**Background**

Small workshops, test labs and technical schools want a robot arm for machine loading, assembly and teaching that can work beside people. We sell from a catalogue, and the buyer's own staff install and look after the product. We need a six-axis collaborative robot arm, driven from our existing separate control cabinet.

**Goals**

- Carry 7 kg at the tool face, with a reach of 786.5 mm from the shoulder's pivot to the axis of the last joint.
- Turn at 150°/s in the first three joints and 180°/s in the last three, each through at least 150° either way.
- Return to a taught point within 0.1 mm.
- Hold the loaded arm when the supply fails.
- Leave no slit at a turning joint that a finger can enter.
- Let the buyer exchange any joint on site with hand tools, without opening its gearing.
- Give the tool 24 V at 0.7 A or more, four digital lines and two analogue inputs through an eight-pin M8 connector.

**Constraints**

- 600 arms a year.
- Mass of the arm at most 28 kg, so that two people can lift it.
- The cabinet gives 48 V DC, 400 W mean and 36 A for short peaks, and talks over CAN.
- The base fits our plinths: four M8 screws on a 146 mm circle, and two opposite 6 mm dowels on the same circle, 35° from a screw.
- Tool face to ISO 9409-1-50-4-M6.
- IP54, indoors, 0 to 45 °C.
- Power and force limiting to ISO 10218-1.
- We have a general machine shop with sheet-metal work, welding, printing and assembly. The usual suppliers of castings, forgings, mouldings, sections, heat treatment, coatings, circuit boards and drive components are within reach.

The designer's answer:

**What 7 kg asks at full stretch**

I divide the reach into a 368 mm upper arm, a 316 mm forearm and a 102.5 mm wrist offset. The tool face stands 94 mm from the last joint's centre, so it can swing √(102.5² + 94²) = 139 mm from the fourth axis. The worst lever at the shoulder is 368 + 316 + 139 = 823 mm, and the payload alone asks 7 × 9.81 × 0.823 = 57 N m. With the arm's own weight I estimate 110 to 115 N m. The fourth joint sees 7 × 9.81 × 0.139 = 9.5 N m from the payload, and about 11.4 N m in all.

**Two joint sizes for six axes**

One size throughout would be simplest, but it fails. The gear, output bearing, motor and brake of a large joint weigh 2.7 kg, against 0.65 kg in a small one. Three large joints in the wrist would add 6.15 kg at about 0.7 m, or 42 N m, and take the shoulder past its 140 N m. A small joint can't serve as the elbow either: the payload alone asks 7 × 9.81 × 0.455 = 31 N m there, and a small joint is rated at 14.

So there are three large and three small modules, alike in layout. Each is a T: the barrel holds the drive, and the side branch carries the neighbouring link.

**Gear and motor round a hollow middle**

A planetary gear with 3 arcmin of play would let the tool wander 0.7 mm at full reach. A strain wave gear has practically no play and leaves its centre open. I use hat-type sets of size 25 and 14, with the output at the circular spline, which gives 121:1 and 101:1.

| | Large | Small |
|---|---|---|
| Needed at the worst joint | about 115 N m | about 11.4 N m |
| Gear, mean / peak | 140 / 207 N m | 14 / 34 N m |
| Motor through gear at 75% | 1.6 × 121 × 0.75 = 145 N m | 0.3 × 101 × 0.75 = 23 N m |
| Motor speed | 25 × 121 = 3,025 rpm | 30 × 101 = 3,030 rpm |
| Brake at the output | 2.7 × 121 = 327 N m | 0.35 × 101 = 35 N m |

One crossed roller bearing takes each joint's tilting load. The motor shaft runs in two ball bearings; the front one is fixed and the rear one is preloaded by a wave spring.

Cables outside the arm would snag and limit the turn. Instead, a steel wire tube turns with the output and runs back through the hollow motor shaft. It also carries the output encoder ring, so position is read behind the gear. At 19 bits, one step is 2π × 786.5 / 2¹⁹ = 0.009 mm at full reach.

**Couplings that open from the side**

Ordinary flange screws would need a rim standing out round each joint. I put ten hexagon screws inside the joint's outline. Their heads pass through keyholes in the output flange, a twist of 10° or 11° brings them into slots, and a flat spanner tightens them through a gap of 5 mm, or 4 mm in the small joints. One radial screw fixes the angle.

In a large joint, 5 kN on each M4 screw and a friction of 0.15 hold 10 × 5,000 × 0.15 × 0.05 = 375 N m, against the 207 N m peak.

A split acetal ring covers the gap, and a rubber band holds it against the next link's rim. Both come off by hand.

**Tubes between the joints**

The upper arm is an 88 × 3 mm tube of 6063-T6. A 60 × 3 mm tube would save a third of its mass but bend 3.3 times as far. The forearm is 75 × 2 mm. Its weakest section is where the end is bored to 71.6 mm, with a section modulus of 7,015 mm³: 207 N m gives 30 MPa, against a fatigue strength of about 69 MPa.

Welding would soften and warp these tubes, so I bond them onto machined sleeves. The most loaded bond, at the elbow end of the forearm, sees 207,000 / (π × 35.75² × 24) = 2.1 MPa. The adhesive isn't chosen yet; bonded samples must show its fatigue strength when warm. Dowels in end notches keep the joints parallel while the adhesive sets.

**Shapes for 600 arms a year**

- Housings, 1,800 of each size: A356, gravity die cast, then bored. Each large one would otherwise start as about 5 kg of block, most of it cut away. Pressure casting risks pores that the boring would open.
- Caps: thin and barely machined, so pressure die cast in A380, with draft.
- Forearm bend, 600: its curved hollow needs a core, so it is sand cast in A356 and milled at both ends.
- Output flanges and gear rings: turned from 7075-T6. Base, plates and carriers: turned from 6061-T6.
- Motor shafts and wire tubes: 42CrMo4, because seals run on them.
- Sliding rings and bands: moulded in acetal and NBR.

**Four wires and a safe stop**

Only 48 V, ground and a CAN pair cross each coupling, because every joint has its own drive board under its cap. Separate motor cables from the cabinet would need eighteen phase wires at the base.

Two large joints at rated torque and full speed draw an estimated 24 A. The controller plans moves within 32 A, which loads the socket's paired 28 A contacts to 57%. Cores of 2.5 mm² run as far as the elbow. There an 8 A fuse feeds thinner wrist cores. The thick cores' plus terminals are M4 and their ground terminals M3, so that the ground lug doesn't fit the plus screw.

The tool connector's eight pins carry 24 V, ground, two digital inputs, two digital outputs and two analogue inputs. Tools usually send 0 to 10 V, three times what the tool board's 3.3 V converter can read. A divider of 22 and 10 kΩ therefore brings each analogue input down to 10 × 10 / (22 + 10) = 3.1 V, and a clamp diode guards it if 24 V lands on the pin.

The brakes close by spring. Each board drops its 12 V brake supply without software when the rail falls under 41 V. At a stop, the cabinet must put its braking resistor across the rail, or a turning motor could keep that rail up. Whether the existing cabinet can do this must still be asked.

**Building up and taking apart**

The stator is bonded into the housing. The rotor set, gear and output flange follow from the front; the rear plate, brake, encoders and board go in from behind. The arm is then coupled upward from the base, with the harness threaded at each joint. Caps close last.

To exchange a joint, its cap comes off, the wires are disconnected and the couplings are opened. At the upper arm, a soft collar slides back along the tube and bares ten screws, which a long key reaches beside the tube. The bonded tube and its two flanges are replaced as one.

**Check against the brief**

| Target | Verdict |
|---|---|
| 7 kg at the tool face | Met by calculation: 115 of 140 N m at the shoulder, 11.4 of 14 at the fourth joint |
| Reach 786.5 mm | Met: 786.5 mm |
| 150 and 180°/s | To be tested; the motors run 1% over the 3,000 rpm that their torque and power ratings imply, so the supplier must confirm that speed at 48 V or change the winding |
| 150° each way | Met at the joints: 175°. The shoulder can use 150° only on a slim plinth, as the elbow then hangs 368 × cos 30° − 122 = 197 mm below the base; I still need the plinths' width. Life of the twisting wires to be tested |
| Return within 0.1 mm | To be tested |
| Hold when the supply fails | Met by calculation for an arm at rest: the brakes hold 2.8 times the load, after it sinks an estimated 1 to 2 mm. For a moving arm to be tested with the cabinet, whose resistor must pull the rail down |
| No finger slit at the joints | Met: ring and band cover each gap, with 0.4 mm of end play |
| Exchange with hand tools | Met in layout; to be tried on a prototype |
| Tool supply and signals | Planned but not shown: 24 V at 0.8 A, two digital inputs, two digital outputs and two analogue inputs of 0 to 10 V; the tool board's circuit has still to be drawn and tested |
| 28 kg | Met by calculation: 25.4 kg with the steel shafts, which is also the specified figure; it still needs weighing |
| 48 V, 400 W, 36 A, CAN | The controller must hold peaks to 32 A; mean draw to be tested. 48 V and CAN reach every drive board; the CAN messages must be matched to the cabinet's |
| Plinth and ISO tool face | Met: four 9 mm holes and two opposite 6 mm dowel holes on 146 mm, each dowel 35° from a screw; four M6 on 50 mm, 63 mm spigot, 31.5 mm recess |
| IP54, 0 to 45 °C | To be tested; several clamped faces rely on sealant that isn't in the model yet, and motor heat at 45 °C must be worked out |
| ISO 10218-1 | Missed: a pinned person can't yet be freed without tools. Power and force limiting is to be tested; collisions are to be sensed from motor current |
| 600 a year | Processes suit it; not costed |

These weak spots stay open:

- The full 7 kg may sit only about 50 mm beyond the tool face. At 100 mm the limit is 5.8 kg, and at 200 mm it is 4.2 kg.
- There are no hard stops, so software alone protects the wires, and nothing does while a brake is released by hand. Stops beyond the 175° have to be designed.
- Near the ends of the elbow's travel the wrist can meet the upper arm or the shoulder, and the controller must prevent it, by limits not yet worked out.
- Releasing a brake by hand means propping the arm, taking off a cap and plugging in a 12 V pack. That is too slow for someone pinned by the arm, so before the arm is sold, its brakes must be releasable one at a time from outside the closed caps without tools, while a helper holds the arm up, and this must be tried on a loaded prototype. How a 12 V supply or a lever reaches each brake through its sealed cap, and how the helper bears a loaded joint, has still to be worked out; the model lacks such a release.

design.py (build123d, millimetres) builds the pieces and their assembly, and ends with product, the parts list, where each made piece names the folder of its shop programs. Its other words: bodies: what moves as one, the first standing still; joins: how the copies of a body hold; joints: a tree, each at 0 in the pose drawn; couples: gears, screws, belts and cables; cables: drawn only; order: each copy with the way it comes from, and how far; show: about six seconds of the product at work; stands: false if it is held, hung or bolted down; mounted: what a wall, door or bench holds; yearly: how many are made in a year; spec: the ratings, loads, sizes and flows of such a product; drives: what moves each axis; tools: tool points with their payload; unit: two parts of one bought reducer or screw; tolerances: datums, sizes and fits that matter, by piece. Part 1 of 3:

FILE: design.py
"""Six-axis collaborative arm: 7 kg payload, 786.5 mm reach, three large and three small joint modules."""

import math
from collections import defaultdict
from functools import cache
from types import SimpleNamespace

from build123d import *


# ---------------------------------------------------------------- axes and pose
SHOULDER_HEIGHT = 122
UPPER_ARM = 368
FOREARM = 316
ELBOW_OFFSET = 121.5
TOOL_FACE = -94
UPPER_ARM_ANGLE = 45  # up from +X
FOREARM_ANGLE = 135
TRAVEL = 175  # each way from the upright pose
PAYLOAD = 7

# ---------------------------------------------------------------- common sizes
LEAD = 0.4  # lead-in chamfer
PLAY = 0.05  # taken off a spigot
SNUG = 0.01  # taken off the spigots that centre gear, bearings and encoders
RETAIN = 0.02  # play for retaining compound
BOND = 0.1  # taken off a bonded sleeve
TIGHT = 0.01  # upper limit of a ground bearing journal, about k5
PIN, PIN_LENGTH, PIN_PRESS = 4, 6, 0.02  # dowels that clock the links
PITCH = {2: 0.4, 2.5: 0.45, 3: 0.5, 4: 0.7, 6: 1}
CLEAR = {2: 2.4, 3: 3.4, 4: 4.5, 8: 9}
CLOSE = {3: 3.2, 4: 4.3}  # clearance holes, fine series
HEAD = {2.5: 4.5, 3: 5.5, 4: 7}
KEY = {2: 1.3, 2.5: 2, 3: 2.5, 4: 3}
COUNTERSINK = 2.24  # ISO 10642 head, in diameters
RIM_SLANT = 15
COUPLING_ANGLES = [a for a in range(30, 360, 30) if a != 180]  # from the locating screw
BRAKE_ANGLES = [30, 150, 270]
READ_HEAD_ANGLES, READ_HEAD_SECTOR = [60, 120], [46, 134]
DISC_ANGLES = [45, 135, 225, 315]
SHORT_THREAD, GEAR_THREAD = 7, 8.5
PILOT = 3  # length of a spigot
RIB = 3
BOARD = 1.6
POST = 10  # spacer between drive board and cap
CAP_DRAFT = 1.5
CAP_BOSS = 2.9  # metal under a cap screw's head
CAP_BEAD = 0.8  # round its foot
CAP_SEAM = 0.5  # between its shoulder and the housing's rim
CAP_LIP, LIP_PLAY = 2, 0.1  # how deep its lip stands in the housing's rebate, and the play across it
CAP_RIB, CAP_RIB_PITCH, CAP_RIB_FIELD, CAP_PANEL = 1.2, 5.6, 103, (28, 72)
GASKET, GASKET_GAP, GASKET_WIDTH = 3, 2, 3  # closed-cell foam: free, fitted and across
REBATE_DEPTH = CAP_LIP + GASKET_GAP
RIM_FLARE = 8  # length over which the barrel widens to its rim
NOSE_BEAD = (0.4, 3.5)  # height and length of the ring round the output end
NOSE_GAP = 0.7  # under the gear ring's rim, so that it is the spigot that bears, on the gear
CORD, CORD_GROOVE = 1.5, (2, 1.15)  # O-ring; its groove's width and depth
SEAL_WIDTH = 4
HUB_ROOT = 0.8  # gusset that carries the small front plate's hub past the corner of its bearing seat
SEAL_LAND = 1.5  # clamped metal all round inside the keyholes
RING_STEP, RING_PLAY = 1.4, 0.4  # the sliding ring's seat on the gear ring, and its end play there
RING_FLANGE, BAND_SQUEEZE = 0.8, 0.3  # the band presses this flange onto the rim of the next link
BAND_LIP_TIP, BAND_LIP_LEAN = 0.25, 0.8  # the lip that takes the squeeze: its flat, and how far it leans inward
SNOUT = 7  # how far the wire bush stands out
TAIL_COLLAR = 2  # room for it under the drive board
SPRING_ROOM = 1.5
SHAFT_HEAD = 10
SPLINE_PILOT = 2.5
BRAKE_PILOT = 2  # wall and height of the rims that centre the brake
ENCODER_RING, ENCODER_GAP, SET_SCREW = 3.5, 0.5, 6
SETTING_ROOM = 1  # how far an encoder ring can be set each way
CARRIER_TOP, CARRIER_COUNTERBORE = 2.5, 2
FLANGE_WEB, TUBE_DISC, TUBE_STOP = 6, 2.5, 1
BUS_WIRE = 1  # AWG 26, the thickest that a JST GH contact takes
HARNESS_SLEEVE = (4, 10.2, 5.6)  # length, width and height as tied
TIE_HOLE, TIE_SPAN = 3, 11.4
PORTS = ("centre", "branch")  # of a drive board: toward the wire tube and toward the branch
POLES = {"Plus": 4, "Ground": 3}  # threads of the main terminals: the ground lug won't take the plus screw
TERMINAL, TERMINAL_PINS, TERMINAL_PIN_HOLE = (7, 7, 3), 5.87, 1.85  # Wuerth WP-THRBU
LUG_RING, LUG_LENGTH, LUG_SHEET, LUG_BARREL, LUG_WIRE = 6.6, 11, 0.8, 4.6, 2
# For each port of a large board, plus and ground: x, y and the way that the lug points
MAIN_TERMINALS = {"centre": [(6.5, -41, 99), (-4.3, -41, 81)], "branch": [(24, -20, 68), (19.5, -9.2, 40)]}


def spread(count, start=0):
    return [start + 360 * k / count for k in range(count)]


class Module:
    """Sizes of a joint module. Z runs along the barrel to the cap, X along the branch; the origin is where they cross."""

    def __init__(self, **sizes):
        self.__dict__.update(sizes)
        self.face = self.seat - self.offset
        self.mate_rim = self.branch - self.offset
        self.flange_back = self.face + self.flange
        self.ring_face = self.flange_back + self.spanner_gap
        self.ring_shoulder = self.ring_face + RING_STEP
        self.mouth_floor = self.gear_front + 0.5
        self.spline_face = self.gear_front - self.spline_length
        self.gear_back = self.gear_front + self.gear_length
        self.cam_front = self.spline_face + 0.5
        self.cam_back = self.cam_front + self.cam_width
        self.front_bearing_z = self.gear_back + 0.5
        self.rotor_front = self.front_bearing_z + self.front_bearing[2]
        self.core_back = self.core_front + self.core_length
        self.plate_top = self.rear_shoulder + self.rear_plate
        self.spring_z = self.plate_top - 2 - SPRING_ROOM
        self.rear_bearing_z = self.spring_z - self.rear_bearing[2]
        self.brake_top = self.plate_top + self.brake_length
        self.motor_ring_z = self.brake_top + ENCODER_GAP
        self.output_ring_z = self.motor_ring_z + ENCODER_RING + ENCODER_GAP
        self.shaft_step = self.motor_ring_z - SETTING_ROOM
        self.shaft_end = self.tube_step = self.output_ring_z - SETTING_ROOM
        self.tube_front = self.face + TUBE_STOP
        self.tube_seal_z = self.cam_back - PILOT - self.tube_seal
        self.tail_bearing_z = self.output_ring_z + ENCODER_RING + ENCODER_GAP
        self.tube_end = self.tail_bearing_z + self.tail_bearing[2]
        self.carrier_top = self.tail_bearing_z + CARRIER_TOP
        self.carrier_boss = self.tail_bearing[1] + 3.5
        self.ring_seat = self.flats - 0.5
        self.tail_d = self.rear_bearing[0] - 0.5
        self.board_z = self.plate_top + self.standoff
        self.post_top = self.board_z + BOARD + POST
        self.locator_z = self.face + (self.branch - self.seat) / 2
        self.locator_r = self.spigot / 2 - 0.8
        self.wire_bend = 3.4 * self.power_wire
        self.harness = 2 * (self.power_wire + BUS_WIRE) + 0.3
        self.snout_bore = self.harness + 0.3
        self.tie_x = -(self.carrier_boss + HARNESS_SLEEVE[0]) / 2
        self.branch_tie_x = self.wire_x - self.wire_bend - HARNESS_SLEEVE[0] / 2


LARGE = Module(
    name="Large", offset=140.5, d=116, barrel=118, blend=5, nose=-61.5, branch=70, rim=48, bead=0.8, top=82, rebate=115, cap_wall=3,
    swooshes=[[(-62, -60), (-35, -52), (-8, -41), (12, -38), (32, -45), (48, -58), (56, -67)],
              [(-62, -60), (-51, -52), (-32, -41), (-11, -38), (14, -45), (38, -58), (52, -67)]],
    post_circle=98, post_angles=spread(4, 45),
    # keyhole coupling
    seat=62, flange=9, spigot=111, spigot_play=0.08, coupling_circle=100, screw=4, coupling_screw=18, thread=9.3, twist=10, spanner_gap=5, locator=3,
    hexagon=2.8, washer=0.8, band_seat=114.2, band_bore=113, band_lip=(1, 0.5), channel=24, channel_floor=46, wire_x=49.5, pocket_depth=22,
    # size 25 hat-type strain wave gear
    gear=25, ratio=121, gear_d=110, gear_front=-58, gear_length=22, gear_circle=102, gear_angles=spread(12, 15), gear_screw=35,
    spline_d=85, spline_length=12, spline_circle=77, spline_angles=spread(16, 11.25), spline_screw=25, spline_spigot=67, roller_circle=90,
    cam_d=61, cam_width=10, cam_bore=29, cam_circle=37, cam_angles=spread(6), cam_screw=16, mouth=112, front_shoulder=-32, o_ring=90,
    # motor, shaft, brake and encoders
    stator_d=85, air_gap_d=53, core_front=-18, core_length=26, winding=7, rear_bore=82, chamber=108, rear_shoulder=23, rear_plate=5,
    plate_angles=spread(4, 25), front_bearing=(35, 47, 7), rear_bearing=(30, 42, 7), seal=(38, 48), shaft_head=44, shaft_bore=24, flats=27.5,
    brake_d=72, brake_length=19, brake_circle=65, brake_screw=35, output_ring=40, motor_ring=52, tail_bearing=(20, 27, 4),
    tube=(21, 18.1), tube_stock=21.3, tube_seal=4, disc_d=42, disc_circle=33, disc_screw=3,
    # drive board and wires
    standoff=35, board_d=107, board_hole=16, notch_x=43, port_angle=90, port_x=-38, branch_port_x=30, power_wire=2.6, phase_wire=2.2,
    lead_r=45, motor_r=43.3, motor_exit=270, motor_angle=180, motor_pitch=5, brake_exit=290, brake_angle=205, encoder_angle=152, release_angle=332,
    rated=140, peak=207, speed=150,
)
SMALL = Module(
    name="Small", offset=102.5, d=75, barrel=76.4, blend=6, nose=-46.5, branch=47.5, rim=33, bead=1.8, top=61, rebate=74.6, cap_wall=2.5,
    swooshes=2 * [[(-41, -44), (-20, -36.5), (0, -29), (10, -27.5), (22, -32), (32, -41), (38, -50)]],
    post_circle=61, post_angles=spread(3, 60),
    # keyhole coupling
    seat=41.5, flange=7, spigot=71, spigot_play=0.05, coupling_circle=62, screw=3, coupling_screw=14, thread=7.3, twist=11, spanner_gap=4, locator=2.5,
    hexagon=2, washer=0.5, band_seat=73.9, band_bore=72.9, band_lip=(0.7, 0.4), channel=16, channel_floor=28.5, wire_x=31.5, pocket_depth=13,
    # size 14 hat-type strain wave gear
    gear=14, ratio=101, gear_d=70, gear_front=-45, gear_length=16.5, gear_circle=64, gear_angles=spread(8, 22.5), gear_screw=30,
    spline_d=50, spline_length=7, spline_circle=44, spline_angles=[a for a in spread(12) if a % 90], spline_screw=20, spline_spigot=39, roller_circle=54,
    cam_d=34, cam_width=6, cam_bore=14, cam_circle=19.5, cam_angles=spread(4), cam_screw=12, mouth=71, front_shoulder=-24, o_ring=54,
    # motor, shaft, brake and encoders
    stator_d=50, air_gap_d=30, core_front=-15, core_length=14, winding=4, rear_bore=48, chamber=68, rear_shoulder=9, rear_plate=4,
    plate_angles=spread(3, 30), front_bearing=(20, 32, 7), rear_bearing=(17, 26, 5), seal=(22, 28), shaft_head=25, shaft_bore=12, flats=15,
    brake_d=42, brake_length=14, brake_circle=35, brake_screw=30, output_ring=23, motor_ring=29, tail_bearing=(9, 14, 4.5),
    tube=(10, 7.5), tube_stock=10.5, tube_seal=3, disc_d=26, disc_circle=19.5, disc_screw=2,
    # drive board and wires
    standoff=30, board_d=68.5, board_hole=10, notch_x=27, port_angle=0, port_x=-18.5, branch_port_x=16, power_wire=1.7, phase_wire=1.3,
    lead_r=28, motor_r=28, motor_exit=322, motor_angle=240, motor_pitch=3, brake_exit=125, brake_angle=205, encoder_angle=152, release_angle=35,
    rated=14, peak=34, speed=180,
)

# ---------------------------------------------------------------- base
BASE_D, BASE_FLANGE = 170, 20
BASE_CIRCLE, BASE_BOLTS, BASE_DOWELS, DOWEL = 146, spread(4, 45), spread(2, 80), 6
BASE_SEAT = SHOULDER_HEIGHT + LARGE.face
BASE_BORE, BASE_FLOOR = 85, 5
BLOCK_X, BLOCK, BLOCK_CORNER, SOCKET_Z = 55, (30, 38, 30), 4.5, 27
# M23 power socket: square flange, screw circle, bore of its panel hole, and its body behind the flange
SOCKET_FLANGE, SOCKET_CIRCLE, SOCKET_ANGLES, SOCKET_HOLE, SOCKET_SHANK = (28, 3.5), 32, spread(4, 45), 20, 14
SOCKET_DEPTH, BLOCK_THREAD, WIRE_HOLE, WIRE_HOLE_DEPTH = SOCKET_SHANK + 1, 7.5, 14.5, 15

# ---------------------------------------------------------------- arms, measured from the joint's axis
ARM_D, ARM_WALL = 88, 3
ARM_FLANGE, ARM_SHOULDER, ARM_SLEEVE = 77, 80, 32
ARM_SCREW_SEAT = LARGE.seat + 12.5
SKIM = 0.6  # bored out of a drawn tube's ends
ARM_BORE = ARM_D - 2 * ARM_WALL + SKIM
PIN_SETBACK = 5.5  # from a sleeve's shoulder
COLLAR, COLLAR_TOP_D, COLLAR_WALL, COLLAR_BORE = 20, 94, 2.2, ARM_D - 0.6
COLLAR_LAND = LARGE.d - 2 * COLLAR_WALL - 0.6
COLLAR_GROOVE = (COLLAR_LAND - 0.9, 2)  # root and width
COLLAR_FLANK, PRY_NOTCH = 25, (10, 1.5)
FOREARM_WALL, FOREARM_START, FOREARM_SLEEVE = 2, 68, 24
FOREARM_NECK, FOREARM_NECK_BORE = 53, 44  # behind the keyhole flange at the wrist
FOREARM_BORE = SMALL.d - 2 * FOREARM_WALL + SKIM
CUFF_SHOULDER = SMALL.ring_shoulder + 1  # where the tube ends, in the Z of the wrist's coupling
BEND_SEAT, BEND_RIM = ELBOW_OFFSET + LARGE.face, ELBOW_OFFSET + LARGE.mate_rim
# Round sections of the bend, each by its outer and its inner point (x, z).
BEND_SKIN = [(-58, 46, 58, 46), (-54, 28, 58, 44), (-41, 6, 58.5, 42), (-16, -16, 60, 39.5), (19, -32, 63, 38), (46, -37, 66, 37.5), (68, -37.5, 68, 37.5)]
BEND_ROOM = [(-44, 70, 44, 70), (-44, 56, 44, 56), (-44, 42, 44, 44), (-43, 26, 45, 37), (-35, 8, 48, 34), (-13, -12, 53, 32.5),
             (20, -27, 59, 31.5), (47, -31, 66, 31), (70, -31, 76, 31), (91, -31, 92, 31), (112, -31, 112, 31)]

# ---------------------------------------------------------------- tool end, in the sixth joint's Z
TOOL_SPIGOT, TOOL_RECESS, TOOL_CIRCLE, TOOL_SCREW = 63, 31.5, 50, 6  # ISO 9409-1-50-4-M6
TOOL_ANGLES, TOOL_THREAD, DOWEL_DEPTH = spread(4, 45), 9, 7
TOOL_SHOULDER, TOOL_SPLIT = -87.5, -67
TOOL_ROOM, TOOL_FLOOR, TOOL_RING_BORE = 56, -79, 46
TOOL_RING_CIRCLE, TOOL_RING_ANGLES, TOOL_RING_THREAD = 64, spread(12, 15), 5
TOOL_BOARD_D, TOOL_BOARD_CIRCLE, TOOL_BOARD_ANGLES = 54, 45, spread(3, 90)
TOOL_BOARD_Z = TOOL_FLOOR + 0.5
CONNECTOR_Z, CONNECTOR_THREAD = -74, (8, 1)
CONNECTOR_SEAT, CONNECTOR_FLAT = SMALL.d / 2 - 0.8, 12
CONNECTOR_COLLAR, CONNECTOR_NOSE = 2, 9.5
CONNECTOR_WALL, CONNECTOR_FLANGE, BAY_CORNER = 3.7, 9.5, 1.5
TOOL_PILOT = 1.5
TOOL_LOOP = (8.5, -70.5)  # radius and height of the harness's spare length
SOLDER_ROOM = (36, 2.5)  # under the power socket's pins
TIP_ROOM = 1.5  # under the coupling screws


# ================================================================ helpers
def polar(r, angle):
    return r * math.cos(math.radians(angle)), r * math.sin(math.radians(angle))


def circle_of(d, angles, z=0, down=False):
    """Places on a pitch circle at height z, facing up or down."""
    return [Location((*polar(d / 2, a), z), (180 * down, 0, 0)) for a in angles]


def steps(*rows):
    """Outline (r, z) through rows of (diameter, z) or (diameter, z, chamfer)."""
    corners = [Vector(row[0] / 2, row[1]) for row in rows]
    points = []
    for k, (row, corner) in enumerate(zip(rows, corners)):
        neighbours = corners[k - 1], corners[(k + 1) % len(rows)]
        points += [corner + (n - corner).normalized() * row[2] for n in neighbours] if len(row) > 2 else [corner]
    return [(p.X, p.Y) for p in points]


def section(outline):
    """Half section to revolve about Z."""
    with BuildSketch(Plane.XZ) as sketch:
        with BuildLine():
            Polyline(*outline, close=True)
        make_face()
    return sketch.sketch


def annulus(bore, d, z0, z1):
    return section(steps((bore, z0), (d, z0), (d, z1), (bore, z1)))


def pilot_depth(d, thread):
    return thread + 1.6 * PITCH[d]


@cache
def tapped_hole(d, thread):
    """A blind thread going down from the origin, with the tap drill's run-out and point."""
    core, depth = d - PITCH[d], pilot_depth(d, thread)
    with BuildPart() as hole:
        revolve(section(steps((0, 0), (d, 0), (d, -thread), (core, -thread), (core, -depth), (0, -depth - 0.18 * core))), Axis.Z)
    return hole.part


def sunk(d):
    """Depth of the counterbore for a socket screw."""
    return d + 0.2


def branch_plane(x):
    """Across the branch; its X points to the cap."""
    return Plane((x, 0, 0), x_dir=(0, 0, 1), z_dir=(1, 0, 0))


def rim_plane(m, lift=0):
    return Plane((0, 0, m.rim + lift)).rotated((0, -RIM_SLANT, 0))


def rim_outline(m, d, lift=0):
    """Where a cylinder of diameter d about the barrel's axis meets the slanted rim."""
    with BuildSketch(rim_plane(m, lift)) as sketch:
        Ellipse(d / 2 / math.cos(math.radians(RIM_SLANT)), d / 2, rotation=180)
    return sketch.sketch


def rebate_plane(m, depth):
    """Parallel to the rim and so far under it. The rebate stands square to the rim, and crosses the barrel's axis where the cap's lip ends."""
    return rim_plane(m, -CAP_LIP / math.cos(math.radians(RIM_SLANT))).offset(CAP_LIP - depth)


def rebate_axes(m, inset=0):
    return m.rebate / 2 / math.cos(math.radians(RIM_SLANT)) - inset, m.rebate / 2 - inset


def rebate_outline(m, depth, inset=0):
    with BuildSketch(rebate_plane(m, depth)) as sketch:
        Ellipse(*rebate_axes(m, inset), rotation=180)
    return sketch.sketch


def taper(angle, length):
    """Change of diameter over a drafted length."""
    return 2 * length * math.tan(math.radians(angle))


# ================================================================ housings and caps
def swoosh_relief(m):
    """The shallow wavy step round the output end, which stops at a bead."""
    height, length = NOSE_BEAD
    with BuildPart() as relief:
        for side, wave in zip((-1, 1), m.swooshes):
            with BuildSketch(Plane.XZ):
                with BuildLine():
                    Spline(*wave)
                    Polyline(wave[-1], (wave[-1][0], m.nose - 10), (wave[0][0], m.nose - 10), wave[0])
                make_face()
            extrude(amount=side * m.d)
        Cylinder(m.d / 2, 4 * m.d, rotation=(0, 0, 180), mode=Mode.SUBTRACT)
        with Locations((0, 0, m.nose + length)):
            Cylinder(m.d / 2 + height, m.d, rotation=(0, 0, 180), align=(Align.CENTER, Align.CENTER, Align.MAX), mode=Mode.SUBTRACT)
    return relief.part


@cache
def housing_skin(m, stock=0):
    """The T with its blend, swoosh and rim bead; stock lengthens its three ends."""
    with BuildPart() as skin:
        Cylinder(m.barrel / 2, 2 * m.d, rotation=(0, 0, 180))
        with BuildSketch(branch_plane(0)):
            Circle(m.d / 2)
        extrude(amount=m.branch + stock)
        fillet(skin.edges().filter_by(GeomType.BSPLINE), m.blend)
        split(bisect_by=Plane.XY.offset(m.nose - stock))
        add(swoosh_relief(m), mode=Mode.SUBTRACT)
        bead = m.barrel + 2 * m.bead
        loft([rim_outline(m, m.barrel - 1, -RIM_FLARE), rim_outline(m, bead, -2.5)], ruled=True)
        extrude(rim_outline(m, bead, -2.5), 8, dir=(0, 0, 1))
        split(bisect_by=rim_plane(m, stock), keep=Keep.BOTTOM)
    return skin.part


@cache
def branch_pockets(m, stock=2):
    """Pockets between the ribs of the branch's seat, and the wire channel that opens into the electronics chamber."""
    reach = (m.coupling_circle - keyhole_d(m)) / 2 - SEAL_LAND
    with BuildPart() as pockets:
        with BuildSketch(branch_plane(m.seat + stock)) as web:
            Circle(reach)
            with PolarLocations(0, 6, angular_range=180):
                Rectangle(m.d, RIB, mode=Mode.SUBTRACT)
            with Locations((reach / 2, 0)):
                SlotCenterToCenter(reach, m.channel + 2 * RIB, mode=Mode.SUBTRACT)
            Polygon((0, 0), polar(m.d, -30), polar(m.d, 30), align=None, mode=Mode.SUBTRACT)
            fillet(web.vertices(), 1)
        extrude(amount=-m.pocket_depth - stock, taper=2)
        Cylinder(m.d / 2, 2 * m.d, rotation=(0, 0, 180), mode=Mode.SUBTRACT)
        with BuildSketch(branch_plane(m.seat + stock)):
            with Locations(((reach - m.channel / 2) / 2, 0)):
                SlotCenterToCenter(reach - m.channel / 2, m.channel)
        extrude(amount=m.channel_floor - m.seat - stock, taper=2)
    return pockets.part


def spigot_bore(m):
    """The bore that takes an output flange or an arm's flange, going down from the origin."""
    with BuildPart() as bore:
        revolve(section(steps((0, 0), (m.spigot + 0.6, 0), (m.spigot, -0.3), (m.spigot, m.seat - m.branch), (0, m.seat - m.branch))), Axis.Z)
    return bore.part


def housing_bore(m):
    """Seats of gear ring, gear, stator and rear plate, and the electronics chamber"""
    return steps((0, m.nose), (m.mouth + 0.6, m.nose), (m.mouth, m.nose + 0.3), (m.mouth, m.mouth_floor), (m.gear_d, m.mouth_floor, 0.3),
                 (m.gear_d, m.front_shoulder), (m.stator_d, m.front_shoulder, LEAD), (m.stator_d, m.core_back), (m.rear_bore, m.core_back),
                 (m.rear_bore, m.rear_shoulder, LEAD), (m.chamber, m.rear_shoulder), (m.chamber, m.top), (0, m.top))


def lead_groove(m):
    """Way for the phase wires past the rear plate: radial length, width and corner radius, about lead_r - 3."""
    return 12, 2 * m.motor_pitch + 5, 4.2


def make_housing(m):
    with BuildPart() as housing:
        add(housing_skin(m))
        revolve(section(housing_bore(m)), Axis.Z, mode=Mode.SUBTRACT)
        extrude(rebate_outline(m, REBATE_DEPTH), REBATE_DEPTH - LEAD, mode=Mode.SUBTRACT)
        loft([rebate_outline(m, LEAD), rebate_outline(m, -LEAD, -2 * LEAD)], ruled=True, mode=Mode.SUBTRACT)
        with Locations(branch_plane(m.branch)):
            add(spigot_bore(m), mode=Mode.SUBTRACT)
        add(branch_pockets(m), mode=Mode.SUBTRACT)
        with Locations(branch_plane(m.seat)), Locations(*circle_of(m.coupling_circle, COUPLING_ANGLES)):
            add(tapped_hole(m.screw, m.thread), mode=Mode.SUBTRACT)
        with Locations((m.offset + m.locator_z, 0, m.d / 2)):
            Cylinder(HEAD[m.locator] / 2 + 0.05, 7, mode=Mode.SUBTRACT)
        with Locations(*circle_of(m.gear_circle, m.gear_angles, m.front_shoulder, down=True)):
            add(tapped_hole(m.screw, GEAR_THREAD), mode=Mode.SUBTRACT)
        with Locations(*circle_of(m.post_circle, m.post_angles + m.plate_angles, m.rear_shoulder)):
            add(tapped_hole(3, SHORT_THREAD), mode=Mode.SUBTRACT)
        with BuildSketch(Plane.XY.offset(m.core_back + 1)):
            with PolarLocations(m.lead_r - 3, 1, m.motor_exit):
                RectangleRounded(*lead_groove(m))
        extrude(amount=m.rear_shoulder - m.core_back, mode=Mode.SUBTRACT)
    return housing.part


def cap_seat(m):
    return rebate_plane(m, -CAP_SEAM)


@cache
def cap_skin(m):
    """The cap as a full body that runs on below its rim, with its screw pockets."""
    foot = m.barrel + taper(CAP_DRAFT, m.rim - 5)
    crown = foot - taper(CAP_DRAFT, m.top)
    with BuildPart() as skin:
        if m is LARGE:
            revolve(section(steps((0, 0), (foot, 0), (crown, m.top - CAP_RIB), (0, m.top - CAP_RIB))), Axis.Z)
            fillet(skin.edges().sort_by(Axis.Z)[-1], 5.5)
            add(cooling_ribs(m))
            with BuildSketch(Plane.XY.offset(m.post_top + CAP_BOSS)):
                with PolarLocations(m.post_circle / 2, len(m.post_angles), m.post_angles[0]):
                    Circle(3.4)
            extrude(amount=8, taper=-6, mode=Mode.SUBTRACT)
        else:
            ledge = m.post_top + CAP_BOSS
            revolve(section(steps((0, 0), (foot, 0), (crown, ledge), (0, ledge))), Axis.Z)
            fillet(skin.edges().sort_by(Axis.Z)[-1], 2)
            add(cap_plateau(m, crown - 5, ledge))
        bead = m.barrel + 2 * CAP_BEAD
        loft([rim_outline(m, bead + 0.3, -2), rim_outline(m, bead, 5), rim_outline(m, m.barrel - 4, 7.5)], ruled=True)
    return skin.part


def cooling_ribs(m):
    """Ribs across a large cap, round a plain panel and inside its smooth border."""
    foot = m.top - CAP_RIB
    with BuildPart() as ribs:
        with BuildSketch(Plane.XZ):
            with Locations((0, foot + CAP_RIB / 2)), GridLocations(CAP_RIB_PITCH, 1, 18, 1):
                Trapezoid(3.4, CAP_RIB, 80)
        extrude(amount=m.d, both=True)
        with BuildSketch(Plane.XY.offset(foot)):
            Rectangle(*CAP_PANEL)
        extrude(amount=CAP_RIB, taper=10)
        revolve(section(steps((0, foot), (CAP_RIB_FIELD, foot), (CAP_RIB_FIELD - CAP_RIB, m.top), (0, m.top))), Axis.Z, mode=Mode.INTERSECT)
    return ribs.part


def cap_plateau(m, d, ledge):
    """The raised top of a wrist cap, bevelled on two sides, with screw pockets that open to its edge."""
    with BuildPart() as plateau:
        revolve(section(steps((0, ledge), (d, ledge), (d - 2.5, m.top), (0, m.top))), Axis.Z)
        fillet(plateau.edges().sort_by(Axis.Z)[-1], 1.5)
        with BuildSketch(Plane.YZ):
            Polygon((-36, ledge), (36, ledge), (26.5, m.top), (-26.5, m.top), align=None)
        extrude(amount=d, both=True, mode=Mode.INTERSECT)
        with BuildSketch(Plane.XY.offset(ledge)):
            with PolarLocations(m.post_circle / 2 + 6, len(m.post_angles), m.post_angles[0]):
                SlotCenterToCenter(12, 6.8)
        extrude(amount=8, taper=-6, mode=Mode.SUBTRACT)
    return plateau.part


@cache
def cap_room(m):
    """The hollow under the cap with the screw holes, less the screw bosses."""
    ceiling = m.top - (CAP_RIB + 2 if m is LARGE else 5.5)
    foot = m.barrel + taper(CAP_DRAFT, m.rim - 5) - 2 * m.cap_wall
    with BuildPart() as room:
        revolve(section(steps((0, 0), (foot, 0), (foot - taper(CAP_DRAFT, ceiling), ceiling), (0, ceiling))), Axis.Z)
        fillet(room.edges().sort_by(Axis.Z)[-1], 3.5 if m is LARGE else 1)
        if m is SMALL:
            revolve(section(steps((0, ceiling), (66, ceiling), (52, m.top - m.cap_wall), (0, m.top - m.cap_wall))), Axis.Z)
            fillet(room.edges().sort_by(Axis.Z)[-1], 4)
        with BuildSketch(Plane.XY.offset(m.post_top)):
            with PolarLocations(m.post_circle / 2 + 6, len(m.post_angles), m.post_angles[0]):
                SlotCenterToCenter(12, 10.5)
        extrude(amount=8, taper=-5, mode=Mode.SUBTRACT)
        with Locations(*circle_of(m.post_circle, m.post_angles, m.post_top + CAP_BOSS / 2)):
            Cone(CLEAR[3] / 2 + 0.2, CLEAR[3] / 2, CAP_BOSS)
    return room.part


def make_cap(m):
    """Its lip centres it in the housing's rebate, takes a knock from the side off the spacers, and presses the gasket."""
    with BuildPart() as cap:
        add(cap_skin(m))
        split(bisect_by=cap_seat(m))
        extrude(rebate_outline(m, CAP_LIP, LIP_PLAY / 2), CAP_LIP + CAP_SEAM)
        add(cap_room(m), mode=Mode.SUBTRACT)
    return cap.part


def gasket_outlines(m):
    """Half axes of the gasket's inner and outer edge."""
    return [rebate_axes(m, BOND + inset) for inset in (GASKET_WIDTH, 0)]


def make_gasket(m):
    """Self-adhesive on the rebate's floor, so that it stays there when the cap comes off"""
    inner, outer = gasket_outlines(m)
    with BuildPart() as gasket:
        with BuildSketch():
            Ellipse(*outer)
            Ellipse(*inner, mode=Mode.SUBTRACT)
        extrude(amount=GASKET)
    return gasket.part


# ================================================================ turned pieces of a module
def output_flange_outline(m):
    collar, recess, web = m.spline_d + 3, m.cam_d + 2, m.face + FLANGE_WEB
    top = m.spline_face + SPLINE_PILOT
    return steps((m.disc_d, m.face, 0.3), (m.spigot - m.spigot_play, m.face, LEAD), (m.spigot - m.spigot_play, m.flange_back), (collar, m.flange_back), (collar, top),
                 (m.spline_d, top, LEAD), (m.spline_d, m.spline_face), (recess, m.spline_face), (recess, web), (m.tube[0] + 3.5, web),
                 (m.tube[0] + 3.5, m.face + TUBE_DISC), (m.disc_d, m.face + TUBE_DISC))


def keyhole_d(m):
    return 2 * m.screw + 1


def keyholes(m):
    r = m.coupling_circle / 2
    with BuildSketch(Plane.XY.offset(m.face)) as sketch:
        for angle in COUPLING_ANGLES:
            SlotArc(Edge.make_circle(r, start_angle=angle, end_angle=angle + m.twist), CLEAR[m.screw])
            with Locations(polar(r, angle + m.twist)):
                Circle(keyhole_d(m) / 2)
    return sketch.sketch


def locator_place(m, z):
    return Location(Plane((m.locator_r, 0, z), z_dir=(1, 0, 0)))


def locator_hole(m):
    """Thread and head seat of the screw that clocks a spigot."""
    with BuildPart() as hole:
        add(tapped_hole(m.locator, SHORT_THREAD))
        Cylinder(HEAD[m.locator] / 2 + 0.05, 2, align=(Align.CENTER, Align.CENTER, Align.MIN))
    return hole.part


def make_output_flange(m):
    with BuildPart() as flange:
        revolve(section(output_flange_outline(m)), Axis.Z)
        extrude(keyholes(m), m.flange_back - m.face, mode=Mode.SUBTRACT)
        with Locations(*circle_of(m.spline_circle, m.spline_angles, m.face, down=True)):
            CounterBoreHole(CLEAR[m.screw] / 2, HEAD[m.screw] / 2 + 0.25, sunk(m.screw), m.spline_face - m.face)
        with Locations(*circle_of(m.disc_circle, DISC_ANGLES, m.face + FLANGE_WEB)):
            Hole(m.disc_screw / 2)
        with Locations(locator_place(m, m.locator_z)):
            add(locator_hole(m), mode=Mode.SUBTRACT)
    return flange.part


def gear_ring_outline(m):
    bore, step, back = m.roller_circle + 2, m.ring_shoulder, m.nose - NOSE_GAP
    return steps((bore, m.ring_face), (m.spigot - m.spigot_play, m.ring_face), (m.spigot - m.spigot_play, step), (m.d, step), (m.d, back),
                 (m.mouth - 0.1, back), (m.mouth - 0.1, m.gear_front, LEAD), (bore, m.gear_front))


def make_gear_ring(m):
    with BuildPart() as ring:
        revolve(section(gear_ring_outline(m)), Axis.Z)
        with Locations(*circle_of(m.gear_circle, m.gear_angles, m.ring_face, down=True)):
            CounterBoreHole(CLEAR[m.screw] / 2, HEAD[m.screw] / 2 + 0.15, sunk(m.screw))
    return ring.part


def front_plate_outline(m):
    """Carries the shaft seal and, in retaining compound, the front bearing"""
    d, hub, boss, seat = m.gear_d - SNUG, m.cam_d - 2, m.front_bearing[1] + 6, m.front_bearing[1] + RETAIN
    web, nose = m.gear_back - 1, m.gear_back - 1 - SEAL_WIDTH
    root = (hub, m.gear_back, HUB_ROOT) if m is SMALL else (hub, m.gear_back)
    return steps((m.seal[1], nose, LEAD), (hub, nose, LEAD), root, (d, m.gear_back), (d, m.front_shoulder, LEAD), (boss, m.front_shoulder),
                 (boss, m.rotor_front, LEAD), (seat, m.rotor_front, LEAD), (seat, m.front_bearing_z), (seat - 4, m.front_bearing_z), (seat - 4, m.gear_back),
                 (m.seal[0] + 2, m.gear_back), (m.seal[0] + 2, web), (m.seal[1], web))


def make_front_plate(m):
    width, depth = CORD_GROOVE
    with BuildPart() as plate:
        revolve(section(front_plate_outline(m)), Axis.Z)
        revolve(annulus(m.o_ring + CORD - width, m.o_ring + CORD + width, m.gear_back, m.gear_back + depth), Axis.Z, mode=Mode.SUBTRACT)
        with Locations(*circle_of(m.gear_circle, m.gear_angles, m.front_shoulder)):
            Hole(CLEAR[m.screw] / 2)
    return plate.part


def rear_plate_outline(m):
    """Carries the rear bearing and its wave spring, and centres the brake"""
    seat, spigot, pilot = m.rear_bearing[1], m.rear_bore - SNUG, m.rear_shoulder - PILOT
    floor, rim, top = m.spring_z + SPRING_ROOM, m.brake_d + 2 * BRAKE_PILOT, m.plate_top + BRAKE_PILOT
    return steps((seat, m.rear_bearing_z, LEAD), (seat + 6, m.rear_bearing_z, LEAD), (seat + 6, pilot), (spigot, pilot, LEAD), (spigot, m.rear_shoulder),
                 (m.chamber - 1, m.rear_shoulder, LEAD), (m.chamber - 1, m.plate_top, 0.3), (rim, m.plate_top), (rim, top, 0.3), (m.brake_d, top, LEAD),
                 (m.brake_d, m.plate_top), (seat - 5, m.plate_top), (seat - 5, floor), (seat, floor))


def plate_notches(m):
    """Angle, inner radius and width of the notches for the harness and the phase wires."""
    return [(0, m.channel_floor - 1, m.channel), (m.motor_exit, m.lead_r - 3.5, lead_groove(m)[1] + 2.5)]


def make_rear_plate(m):
    with BuildPart() as plate:
        revolve(section(rear_plate_outline(m)), Axis.Z)
        with Locations(*circle_of(m.post_circle, m.post_angles + m.plate_angles, m.plate_top)):
            Hole(CLEAR[3] / 2)
        with Locations(*circle_of(m.brake_circle, BRAKE_ANGLES, m.plate_top)):
            Hole(3 / 2)
        with BuildSketch(Plane.XY.offset(m.rear_shoulder)):
            for angle, r, width in plate_notches(m):
                with PolarLocations(r + 10, 1, angle):
                    RectangleRounded(20, width, 2)
        extrude(amount=m.rear_plate, mode=Mode.SUBTRACT)
    return plate.part


def shaft_seats(m):
    """Ground diameters, each from and to: nose in the cam, seal land, front and rear journal, seat of the encoder ring."""
    return [(m.cam_bore - SNUG, m.cam_back - PILOT, m.cam_back), (m.seal[0], m.cam_back + SHAFT_HEAD, m.front_bearing_z),
            (m.front_bearing[0] + TIGHT, m.front_bearing_z, m.rotor_front), (m.rear_bearing[0] + TIGHT, m.rear_bearing_z, m.spring_z + 1),
            (m.ring_seat - SNUG, m.shaft_step, m.shaft_end)]


def motor_shaft_outline(m, stock=0):
    """The rotor sits between the journals, the brake disc on the tail"""
    tip, head, rotor, tail = m.cam_back - PILOT, m.cam_back + SHAFT_HEAD, m.front_bearing[0] - 0.5 - PLAY, m.tail_d - PLAY
    nose, land, front, rear, seat = [d + stock for d, *_ in shaft_seats(m)]
    return steps((m.shaft_bore, tip), (nose, tip, 0.3 + stock / 2), (nose, m.cam_back), (m.shaft_head, m.cam_back), (m.shaft_head, head, LEAD),
                 (land, head), (land, m.front_bearing_z, 0.3 + stock / 2), (front, m.front_bearing_z), (front, m.rotor_front - 0.5 - stock), (rotor, m.rotor_front),
                 (rotor, m.rear_bearing_z, 0.3), (rear, m.rear_bearing_z), (rear, m.spring_z - stock), (tail, m.spring_z + 0.5),
                 (tail, m.shaft_step, 0.3), (seat, m.shaft_step), (seat, m.shaft_end, 0.3 + stock / 2), (m.shaft_bore, m.shaft_end))


def make_motor_shaft(m):
    with BuildPart() as shaft:
        revolve(section(motor_shaft_outline(m)), Axis.Z)
        with BuildSketch(Plane.XY.offset(m.plate_top)):  # two flats drive the brake disc
            with PolarLocations((m.flats - PLAY) / 2 + 2, 2):
                Rectangle(4, m.tail_d)
        extrude(amount=m.shaft_end, mode=Mode.SUBTRACT)
        with Locations(*circle_of(m.cam_circle, m.cam_angles, m.cam_back, down=True)):
            add(tapped_hole(3, SHORT_THREAD), mode=Mode.SUBTRACT)
    return shaft.part


def carrier_outline(m):
    """Centred on the brake, it covers the encoder rings and carries the read head and the wire tube's tail bearing"""
    room, d, skirt = m.motor_ring + 2 * ENCODER_GAP, m.brake_d + 2 * BRAKE_PILOT, m.brake_top - BRAKE_PILOT
    seat, lip, recess = m.tail_bearing[1] + RETAIN, m.tail_bearing[1] - 2, m.tail_bearing[1] + 0.6
    floor, top = m.board_z - TAIL_COLLAR, m.board_z - 1
    return steps((m.brake_d, skirt, LEAD), (d, skirt, 0.3), (d, m.carrier_top, LEAD), (m.carrier_boss, m.carrier_top), (m.carrier_boss, top, 0.3), (recess, top),
                 (recess, floor), (lip, floor), (lip, m.tube_end), (seat, m.tube_end), (seat, m.tail_bearing_z, 0.3), (room, m.tail_bearing_z),
                 (room, m.brake_top), (m.brake_d, m.brake_top))


def sensor_window(m):
    """Centre, length and width of the slot through which the two sensors read."""
    return (0, m.output_ring / 2 + 0.4), 10, 5.5


def make_encoder_carrier(m):
    centre, length, width = sensor_window(m)
    with BuildPart() as carrier:
        revolve(section(carrier_outline(m)), Axis.Z)
        with Locations(*circle_of(m.brake_circle, BRAKE_ANGLES, m.carrier_top)):
            CounterBoreHole(CLEAR[3] / 2, HEAD[3] / 2 + 0.25, CARRIER_COUNTERBORE)
        with Locations(*circle_of(m.brake_circle, READ_HEAD_ANGLES, m.carrier_top)):
            Hole(3 / 2)
        with BuildSketch(Plane.XY.offset(m.carrier_top)), Locations(centre):
            SlotOverall(length, width)
        extrude(amount=-CARRIER_TOP, mode=Mode.SUBTRACT)
    return carrier.part


def tail_bush_outline(m):
    """Keeps the harness off the tube's end and the board's edge; its collar is shut in between carrier and board"""
    bore, neck, collar = m.board_hole - 3, m.board_hole - 0.4, m.tail_bearing[1]
    foot, shoulder, top = m.board_z - TAIL_COLLAR, m.board_z - 0.4, m.board_z + BOARD + 0.4
    return steps((bore, foot), (collar, foot), (collar, shoulder), (neck, shoulder), (neck, top, 0.3), (bore, top, 0.7))


def make_tail_bush(m):
    with BuildPart() as bush:
        revolve(section(tail_bush_outline(m)), Axis.Z)
    return bush.part


def tube_seats(m):
    """Ground diameters, each from and to: the track of the seal, and the journal for encoder ring and tail bearing."""
    return [(m.tube[0] - RETAIN, m.tube_front, m.tube_step), (m.tail_bearing[0] - SNUG, m.tube_step, m.tube_end)]


def wire_tube_outline(m, stock=0):
    (d, journal), bore, lead = [d + stock for d, *_ in tube_seats(m)], m.tube[1], 0.3 + stock / 2
    return steps((bore, m.tube_front, 0.3), (d, m.tube_front, lead), (d, m.tube_step, 0.2), (journal, m.tube_step), (journal, m.tube_end, lead), (bore, m.tube_end, 0.2))


def make_wire_tube(m):
    with BuildPart() as tube:
        revolve(section(wire_tube_outline(m)), Axis.Z)
    return tube.part


def tube_flange_outline(m):
    """The tube is bonded in against a shoulder"""
    bore, stop, hub, top = m.tube[0], m.tube[1] + 0.5, m.tube[0] + 3, m.tube_front + FLANGE_WEB
    return steps((stop, m.face), (m.disc_d - SNUG, m.face), (m.disc_d - SNUG, m.face + TUBE_DISC, LEAD), (hub, m.face + TUBE_DISC),
                 (hub, top, 0.3), (bore, top, 0.3), (bore, m.tube_front), (stop, m.tube_front))


def make_tube_flange(m):
    with BuildPart() as flange:
        revolve(section(tube_flange_outline(m)), Axis.Z)
        with Locations(*circle_of(m.disc_circle, DISC_ANGLES, m.face, down=True)):
            CounterSinkHole(CLEAR[m.disc_screw] / 2, COUNTERSINK * m.disc_screw / 2, counter_sink_angle=90)
    return flange.part


def wire_bush_outline(m):
    """Snout that a cable tie closes on the harness, dome, and barbed plug."""
    plug, bore, tip = m.tube[1] + 0.2, m.snout_bore, m.face - SNOUT
    return steps((bore, tip), (bore + 2, tip), (bore + 2.2, m.face - 3), (plug + 4.4, m.face - 1.2), (plug + 4.5, m.face), (plug, m.face), (plug - 0.1, m.face + 2),
                 (plug + 0.3, m.face + 2.2), (plug - 0.3, m.face + 4), (plug - 1.4, m.face + 4), (plug - 1.5, m.face), (bore + 0.1, m.face - 1.5))


def make_wire_bush(m):
    with BuildPart() as bush:
        revolve(section(wire_bush_outline(m)), Axis.Z)
    return bush.part


def band_span(m):
    """At its free width."""
    return m.mate_rim + RING_FLANGE, m.ring_shoulder + BAND_SQUEEZE


def sliding_ring_span(m):
    return m.mate_rim, m.ring_shoulder - RING_PLAY


def make_sliding_ring(m):
    """Split ring over the coupling screws. It lies on the output flange and on the gear ring, and its flange slides on the rim of the next link."""
    (low, high), bore = sliding_ring_span(m), m.spigot + 0.1
    with BuildPart() as ring:
        revolve(section(steps((bore, low), (m.d, low), (m.d, low + RING_FLANGE), (m.band_seat, low + RING_FLANGE), (m.band_seat, high), (bore, high))), Axis.Z, 359)
    return ring.part


def band_outline(m):
    """Down the outside from the lip's tip, and up the inside."""
    (low, tip), (height, root), d = band_span(m), m.band_lip, m.d + 0.3
    foot, crest = tip - height, d - 2 * BAND_LIP_LEAN
    return steps((crest, tip), (d, foot), (d, low), (m.band_bore, low), (m.band_bore, foot), (d - 2 * root, foot), (crest - 2 * BAND_LIP_TIP, tip))


def make_band(m):
    """At its free size, 60 Shore A. It is stretched over the sliding ring; only its lip gives at the gear ring's shoulder, so that the rest stays taut."""
    with BuildPart() as band:
        revolve(section(band_outline(m)), Axis.Z)
    return band.part


def board_notch(m):
    """Inner X and width of the notch through which the harness comes up."""
    return m.notch_x, m.channel


def tie_place(m, port):
    """Where a harness is tied down on a drive board; it runs along X to the centre hole or the notch."""
    return Rot(0, 0, m.port_angle) * Pos(m.tie_x, 0, 0) if port == "centre" else Pos(m.branch_tie_x, 0, 0)


def tie_holes(m):
    return [tie_place(m, port) * Pos(0, side * TIE_SPAN / 2, 0) for port in PORTS for side in (-1, 1)]


def main_terminals(port):
    """By pole, the places of terminal and lug on a large drive board."""
    return {pole: (Pos(x, y, BOARD), Pos(x, y, BOARD + TERMINAL[2]) * Rot(0, 0, angle)) for pole, (x, y, angle) in zip(POLES, MAIN_TERMINALS[port])}


def make_drive_board(m):
    x, width = board_notch(m)
    with BuildPart() as board:
        with BuildSketch():
            Circle(m.board_d / 2)
            Circle(m.board_hole / 2, mode=Mode.SUBTRACT)
            with Locations((x + 10, 0)):
                RectangleRounded(20, width, 1, mode=Mode.SUBTRACT)
            with Locations(*circle_of(m.post_circle, m.post_angles)):
                Circle(3.2 / 2, mode=Mode.SUBTRACT)
            with Locations(*tie_holes(m)):
                Circle(TIE_HOLE / 2, mode=Mode.SUBTRACT)
            if m is LARGE:
                for pole, screw in POLES.items():
                    with Locations(*[main_terminals(port)[pole][0] * Pos(0, 0, -BOARD) for port in PORTS]):
                        Circle(CLOSE[screw] / 2, mode=Mode.SUBTRACT)
                        with GridLocations(TERMINAL_PINS, TERMINAL_PINS, 2, 2):
                            Circle(TERMINAL_PIN_HOLE / 2, mode=Mode.SUBTRACT)
        extrude(amount=BOARD)
    return board.part


# ================================================================ base, arms and tool end
def base_outline():
    m, rim = LARGE, SHOULDER_HEIGHT + LARGE.mate_rim
    return steps((0, 0), (BASE_D, 0, 0.5), (BASE_D, BASE_FLANGE, 1), (m.d + 4, BASE_FLANGE), (m.d + 4, BASE_FLANGE + 9), (m.d - 1, BASE_FLANGE + 13),
                 (m.d - 1, rim), (m.spigot, rim, 0.3), (m.spigot, BASE_SEAT), (BASE_BORE, BASE_SEAT, LEAD), (BASE_BORE, BASE_FLOOR), (0, BASE_FLOOR))


def block_plane(x):
    return Plane((x, 0, SOCKET_Z), x_dir=(0, 1, 0), z_dir=(1, 0, 0))


def make_base():
    m = LARGE
    with BuildPart() as base:
        revolve(section(base_outline()), Axis.Z)
        with Locations(*circle_of(BASE_CIRCLE, BASE_BOLTS, BASE_FLANGE)):
            Hole(CLEAR[8] / 2)
        with Locations(*circle_of(BASE_CIRCLE, BASE_DOWELS, BASE_FLANGE)):
            Hole(DOWEL / 2)
        with Locations(*circle_of(m.coupling_circle, COUPLING_ANGLES, BASE_SEAT)):
            add(tapped_hole(m.screw, m.thread), mode=Mode.SUBTRACT)
        with Locations((m.d / 2, 0, SHOULDER_HEIGHT + m.locator_z)):
            Cylinder(HEAD[m.locator] / 2 + 0.05, 7, rotation=(0, 90, 0), mode=Mode.SUBTRACT)
        with BuildSketch(block_plane(BLOCK_X)):  # seat of the socket block
            with Locations((0, 0.1)):
                RectangleRounded(BLOCK[1] + 0.2, BLOCK[2] + 0.2, 4.2)
        extrude(amount=BLOCK[0] + 1, mode=Mode.SUBTRACT)
        with Locations(block_plane(BLOCK_X)):
            Hole(WIRE_HOLE / 2, WIRE_HOLE_DEPTH)
            with Locations(*circle_of(SOCKET_CIRCLE, SOCKET_ANGLES)):
                add(tapped_hole(3, BLOCK_THREAD), mode=Mode.SUBTRACT)
    return base.part


def make_socket_block():
    length, width, height = BLOCK
    with BuildPart() as block:
        with BuildSketch():
            RectangleRounded(width, height, BLOCK_CORNER)
        extrude(amount=length)
        chamfer(block.edges().group_by(Axis.Z)[-1], 1)
        with Locations((0, 0, length)):
            CounterBoreHole(WIRE_HOLE / 2, SOCKET_HOLE / 2, SOCKET_DEPTH)
        with Locations(*circle_of(SOCKET_CIRCLE, SOCKET_ANGLES, length)):
            Hole(CLEAR[3] / 2)
    return block.part


def pin_place(d, shoulder):
    """The inner end of the dowel that stands out of a sleeve into the notch of a tube of diameter d."""
    return Location(Plane((d / 2 - 0.2 - PIN_LENGTH, 0, shoulder + PIN_SETBACK), z_dir=(1, 0, 0)))


def pin_hole():
    with BuildPart() as hole, Locations((0, 0, PIN_LENGTH / 2)):
        Cylinder((PIN - PIN_PRESS) / 2, PIN_LENGTH + 3)
    return hole.part


def arm_flange_outline():
    """Spigot in the branch, rim, land for the collar, and sleeve bonded into the tube; Z runs from the joint's axis along the arm."""
    m, sleeve, end = LARGE, ARM_BORE - BOND, ARM_SHOULDER + ARM_SLEEVE
    return steps((sleeve - 8, m.seat, 1), (m.spigot - m.spigot_play, m.seat, LEAD), (m.spigot - m.spigot_play, m.branch + 0.25), (m.d, m.branch + 0.25), (m.d, ARM_FLANGE),
                 (COLLAR_LAND, ARM_FLANGE), (COLLAR_LAND, ARM_SHOULDER, 0.6), (sleeve, ARM_SHOULDER), (sleeve, end, 1), (sleeve - 8, end, 1))


def make_arm_flange():
    root, width = COLLAR_GROOVE
    with BuildPart() as flange:
        revolve(section(arm_flange_outline()), Axis.Z)
        revolve(annulus(root, LARGE.d, ARM_FLANGE, ARM_FLANGE + width), Axis.Z, mode=Mode.SUBTRACT)
        with Locations(*circle_of(LARGE.coupling_circle, COUPLING_ANGLES, ARM_SHOULDER)):
            CounterBoreHole(CLEAR[4] / 2, HEAD[4] / 2 + 0.25, ARM_SHOULDER - ARM_SCREW_SEAT)
        with Locations(locator_place(LARGE, LARGE.offset + LARGE.locator_z)):
            add(locator_hole(LARGE), mode=Mode.SUBTRACT)
        with Locations(pin_place(ARM_D, ARM_SHOULDER)):
            add(pin_hole(), mode=Mode.SUBTRACT)
    return flange.part


def arm_tube_outline(d, wall, z0, z1, sleeve):
    """Drawn tube with a bored seat for the sleeve at each end."""
    bore, seat, depth = d - 2 * wall, d - 2 * wall + SKIM, sleeve + 1
    return steps((seat, z0, LEAD), (d, z0, 0.5), (d, z1, 0.5), (seat, z1, LEAD), (seat, z1 - depth), (bore, z1 - depth - 1), (bore, z0 + depth + 1), (seat, z0 + depth))


UPPER_TUBE = (ARM_D, ARM_WALL, ARM_SHOULDER, UPPER_ARM - ARM_SHOULDER, ARM_SLEEVE)
FOREARM_TUBE = (SMALL.d, FOREARM_WALL, FOREARM_START, FOREARM - SMALL.offset - CUFF_SHOULDER, FOREARM_SLEEVE)
NOTCH = (PIN_SETBACK + PIN / 2 + 0.5, PIN + PLAY)  # depth and width

def make_arm_tube(sizes):
    """Two notches in one line take the dowels of its sleeves, and so set the joints at its ends parallel."""
    (d, wall, *ends, _), (depth, width) = sizes, NOTCH
    with BuildPart() as tube:
        revolve(section(arm_tube_outline(*sizes)), Axis.Z)
        with BuildSketch(branch_plane(0)), Locations(*[(z, 0) for z in ends]):
            SlotOverall(2 * depth, width)
        extrude(amount=d, mode=Mode.SUBTRACT)
    return tube.part


def collar_dome(wall=0):
    """The collar's outside, or with a wall its inside."""
    foot = LARGE.d / 2 - wall
    neck = (COLLAR_BORE if wall else COLLAR_TOP_D) / 2
    throat = (neck + 0.1, COLLAR - 3 - wall / 2)
    with BuildSketch(Plane.XZ) as dome:
        with BuildLine():
            Polyline(throat, (neck, COLLAR), (0, COLLAR), (0, 0), (foot, 0), (foot - 0.1, 3))
            RadiusArc((foot - 0.1, 3), throat, -(20 - wall))
        make_face()
        if not wall:
            fillet(dome.vertices().sort_by_distance(throat)[0], 4)
    return dome.sketch


def pry_notch():
    with BuildPart() as notch:
        with BuildSketch(Plane.YZ):
            Trapezoid(*PRY_NOTCH, 60, align=(Align.CENTER, Align.MIN))
        extrude(amount=LARGE.d)
    return notch.part


def make_collar():
    """Its neck grips the tube and its bead snaps into the flange's groove; prised off and pulled back along the tube, it bares the flange's screws."""
    wall, crest = LARGE.d - 2 * COLLAR_WALL, COLLAR_GROOVE[0] + 0.2
    ramp = (wall - crest) / taper(COLLAR_FLANK, 1)
    with BuildPart() as collar:
        revolve(collar_dome(), Axis.Z)
        revolve(collar_dome(COLLAR_WALL), Axis.Z, mode=Mode.SUBTRACT)
        revolve(section(steps((wall + 1, 0), (crest + taper(COLLAR_FLANK, 1), 0), (crest, 1), (crest, 1.2), (wall, 1.2 + ramp))), Axis.Z)
        add(pry_notch(), mode=Mode.SUBTRACT)
    return collar.part


def half_section(x0, z0, x1, z1):
    outer, inner = Vector(x0, 0, z0), Vector(x1, 0, z1)
    side = (outer + inner + Vector(0, (inner - outer).length, 0)) / 2
    return Face(Wire([Edge.make_three_point_arc(outer, side, inner), Edge.make_line(inner, outer)]))


@cache
def bend_skin(stock=0):
    """The reducing bend; Z runs to the third joint, X along the forearm."""
    with BuildPart() as skin:
        loft([half_section(*row) for row in BEND_SKIN])
        mirror(about=Plane.XZ)
        with BuildSketch(Plane.XY.offset(BEND_SKIN[0][1])):
            Circle(LARGE.d / 2)
        extrude(amount=BEND_RIM + stock - BEND_SKIN[0][1])
        with BuildSketch(branch_plane(FOREARM_START)):
            Circle((FOREARM_BORE - BOND + stock) / 2)
        extrude(amount=FOREARM_SLEEVE + stock)
    return skin.part


@cache
def bend_room():
    with BuildPart() as room:
        loft([half_section(*row) for row in BEND_ROOM])
        mirror(about=Plane.XZ)
    return room.part


BEND_TUBE = Location(branch_plane(0)) * Rot(0, 0, 180)  # the tube on the bend, its notches away from the elbow


def make_forearm_bend():
    m = LARGE
    with BuildPart() as bend:
        add(bend_skin())
        chamfer(bend.faces().sort_by(Axis.X)[-1].edges(), 0.8)
        add(bend_room(), mode=Mode.SUBTRACT)
        with Locations((0, 0, BEND_RIM)):
            add(spigot_bore(m), mode=Mode.SUBTRACT)
        with Locations(*circle_of(m.coupling_circle, COUPLING_ANGLES, BEND_SEAT)):
            add(tapped_hole(m.screw, m.thread), mode=Mode.SUBTRACT)
        with Locations((m.d / 2, 0, ELBOW_OFFSET + m.locator_z)):
            Cylinder(HEAD[m.locator] / 2 + 0.05, 7, rotation=(0, 90, 0), mode=Mode.SUBTRACT)
        with Locations(BEND_TUBE * pin_place(SMALL.d, FOREARM_START)):
            add(pin_hole(), mode=Mode.SUBTRACT)
    return bend.part


def forearm_flange_outline():
    """A keyhole flange as on a small joint, a thin collar between band and tube, and the sleeve bonded into the tube"""
    m, collar = SMALL, SMALL.ring_shoulder
    spigot, sleeve, end, web = m.spigot - m.spigot_play, FOREARM_BORE - BOND, CUFF_SHOULDER + FOREARM_SLEEVE, m.ring_face + 5
    return steps((FOREARM_NECK_BORE, m.face, 1), (spigot, m.face, LEAD), (spigot, collar), (m.d, collar), (m.d, CUFF_SHOULDER),
                 (sleeve, CUFF_SHOULDER), (sleeve, end, LEAD), (sleeve - 8, end, LEAD), (sleeve - 8, web), (FOREARM_NECK_BORE, web, 1))


def make_forearm_flange():
    m = SMALL
    with BuildPart() as flange:
        revolve(section(forearm_flange_outline()), Axis.Z)
        revolve(annulus(FOREARM_NECK, m.d, m.flange_back, m.ring_face), Axis.Z, mode=Mode.SUBTRACT)  # way in for the spanner
        extrude(keyholes(m), m.flange_back - m.face, mode=Mode.SUBTRACT)
        with Locations(locator_place(m, m.locator_z)):
            add(locator_hole(m), mode=Mode.SUBTRACT)
        with Locations(pin_place(m.d, CUFF_SHOULDER)):
            add(pin_hole(), mode=Mode.SUBTRACT)
    return flange.part


def tool_ring_outline():
    m = SMALL
    return steps((TOOL_RING_BORE, TOOL_SPLIT - TOOL_PILOT, LEAD), (TOOL_ROOM - PLAY, TOOL_SPLIT - TOOL_PILOT, LEAD), (TOOL_ROOM - PLAY, TOOL_SPLIT),
                 (m.d, TOOL_SPLIT, 0.3), (m.d, m.mate_rim, 0.3), (m.spigot, m.mate_rim, 0.3), (m.spigot, m.face), (TOOL_RING_BORE, m.face, LEAD))


def make_tool_ring():
    m = SMALL
    with BuildPart() as ring:
        revolve(section(tool_ring_outline()), Axis.Z)
        with Locations(*circle_of(m.coupling_circle, COUPLING_ANGLES, m.face)):
            Hole(m.screw / 2)
        with Locations(*circle_of(TOOL_RING_CIRCLE, TOOL_RING_ANGLES, m.face)):
            CounterSinkHole(CLEAR[2] / 2, COUNTERSINK + 0.2, counter_sink_angle=90)
        with Locations(*circle_of(TOOL_RING_CIRCLE, [180], m.face)):
            Hole((PIN + PLAY) / 2)
        with Locations((m.d / 2, 0, m.locator_z)):
            Cylinder(HEAD[m.locator] / 2 + 0.05, 7, rotation=(0, 90, 0), mode=Mode.SUBTRACT)
    return ring.part


def tool_flange_outline():
    pit, floor = SOLDER_ROOM[0], TOOL_FLOOR - SOLDER_ROOM[1]
    return steps((0, TOOL_FACE + 6), (TOOL_RECESS, TOOL_FACE + 6), (TOOL_RECESS, TOOL_FACE, 0.5), (TOOL_SPIGOT, TOOL_FACE, 0.8), (TOOL_SPIGOT, TOOL_SHOULDER),
                 (SMALL.d, TOOL_SHOULDER, 1), (SMALL.d, TOOL_SPLIT, 0.3), (TOOL_ROOM, TOOL_SPLIT, LEAD), (TOOL_ROOM, TOOL_FLOOR),
                 (pit, TOOL_FLOOR), (pit, floor), (0, floor))


CONNECTOR_PLANE = Plane((CONNECTOR_SEAT, 0, CONNECTOR_Z), x_dir=(0, 1, 0), z_dir=(1, 0, 0))
BAY = (CONNECTOR_SEAT - CONNECTOR_WALL - 5, 10, CONNECTOR_FLANGE + 2 * BAY_CORNER)  # for the connector's flange: centre, length, width


def make_tool_flange():
    with BuildPart() as body:
        revolve(section(tool_flange_outline()), Axis.Z)
        with Locations(*circle_of(TOOL_CIRCLE, TOOL_ANGLES, TOOL_FACE, down=True)):
            add(tapped_hole(TOOL_SCREW, TOOL_THREAD), mode=Mode.SUBTRACT)
        with Locations(*circle_of(TOOL_CIRCLE, [0], TOOL_FACE, down=True)):
            Hole(DOWEL / 2, DOWEL_DEPTH)
        with Locations(*circle_of(TOOL_RING_CIRCLE, TOOL_RING_ANGLES, TOOL_SPLIT)):
            add(tapped_hole(2, TOOL_RING_THREAD), mode=Mode.SUBTRACT)
        with Locations(*circle_of(SMALL.coupling_circle, COUPLING_ANGLES, TOOL_SPLIT)):
            Hole(CLEAR[3] / 2, TIP_ROOM)
        with Locations(*circle_of(TOOL_BOARD_CIRCLE, TOOL_BOARD_ANGLES, TOOL_FLOOR)):
            add(tapped_hole(3, SHORT_THREAD), mode=Mode.SUBTRACT)
        with Locations(*circle_of(TOOL_RING_CIRCLE, [180], TOOL_SPLIT)):
            Hole((PIN - PIN_PRESS) / 2, PIN)
        with BuildSketch(Plane.XY.offset(TOOL_FLOOR)), Locations((BAY[0], 0)):
            RectangleRounded(*BAY[1:], BAY_CORNER)
        extrude(amount=TOOL_SPLIT - TOOL_FLOOR, mode=Mode.SUBTRACT)
        with BuildSketch(CONNECTOR_PLANE):
            Rectangle(SMALL.d, CONNECTOR_FLAT)
        extrude(amount=1, mode=Mode.SUBTRACT)
        with Locations(CONNECTOR_PLANE):
            Hole(CONNECTOR_THREAD[0] / 2 + 0.05, CONNECTOR_WALL + 1)
    return body.part


TOOL_CONNECTORS = {"power": ("Tool power socket", Pos(-9, 7, BOARD) * Rot(0, 0, 90)), "bus": ("Bus socket", Pos(-17.2, 7, BOARD) * Rot(0, 0, 90)),
                   "signals": ("Signal socket", Pos(5, -17, BOARD))}
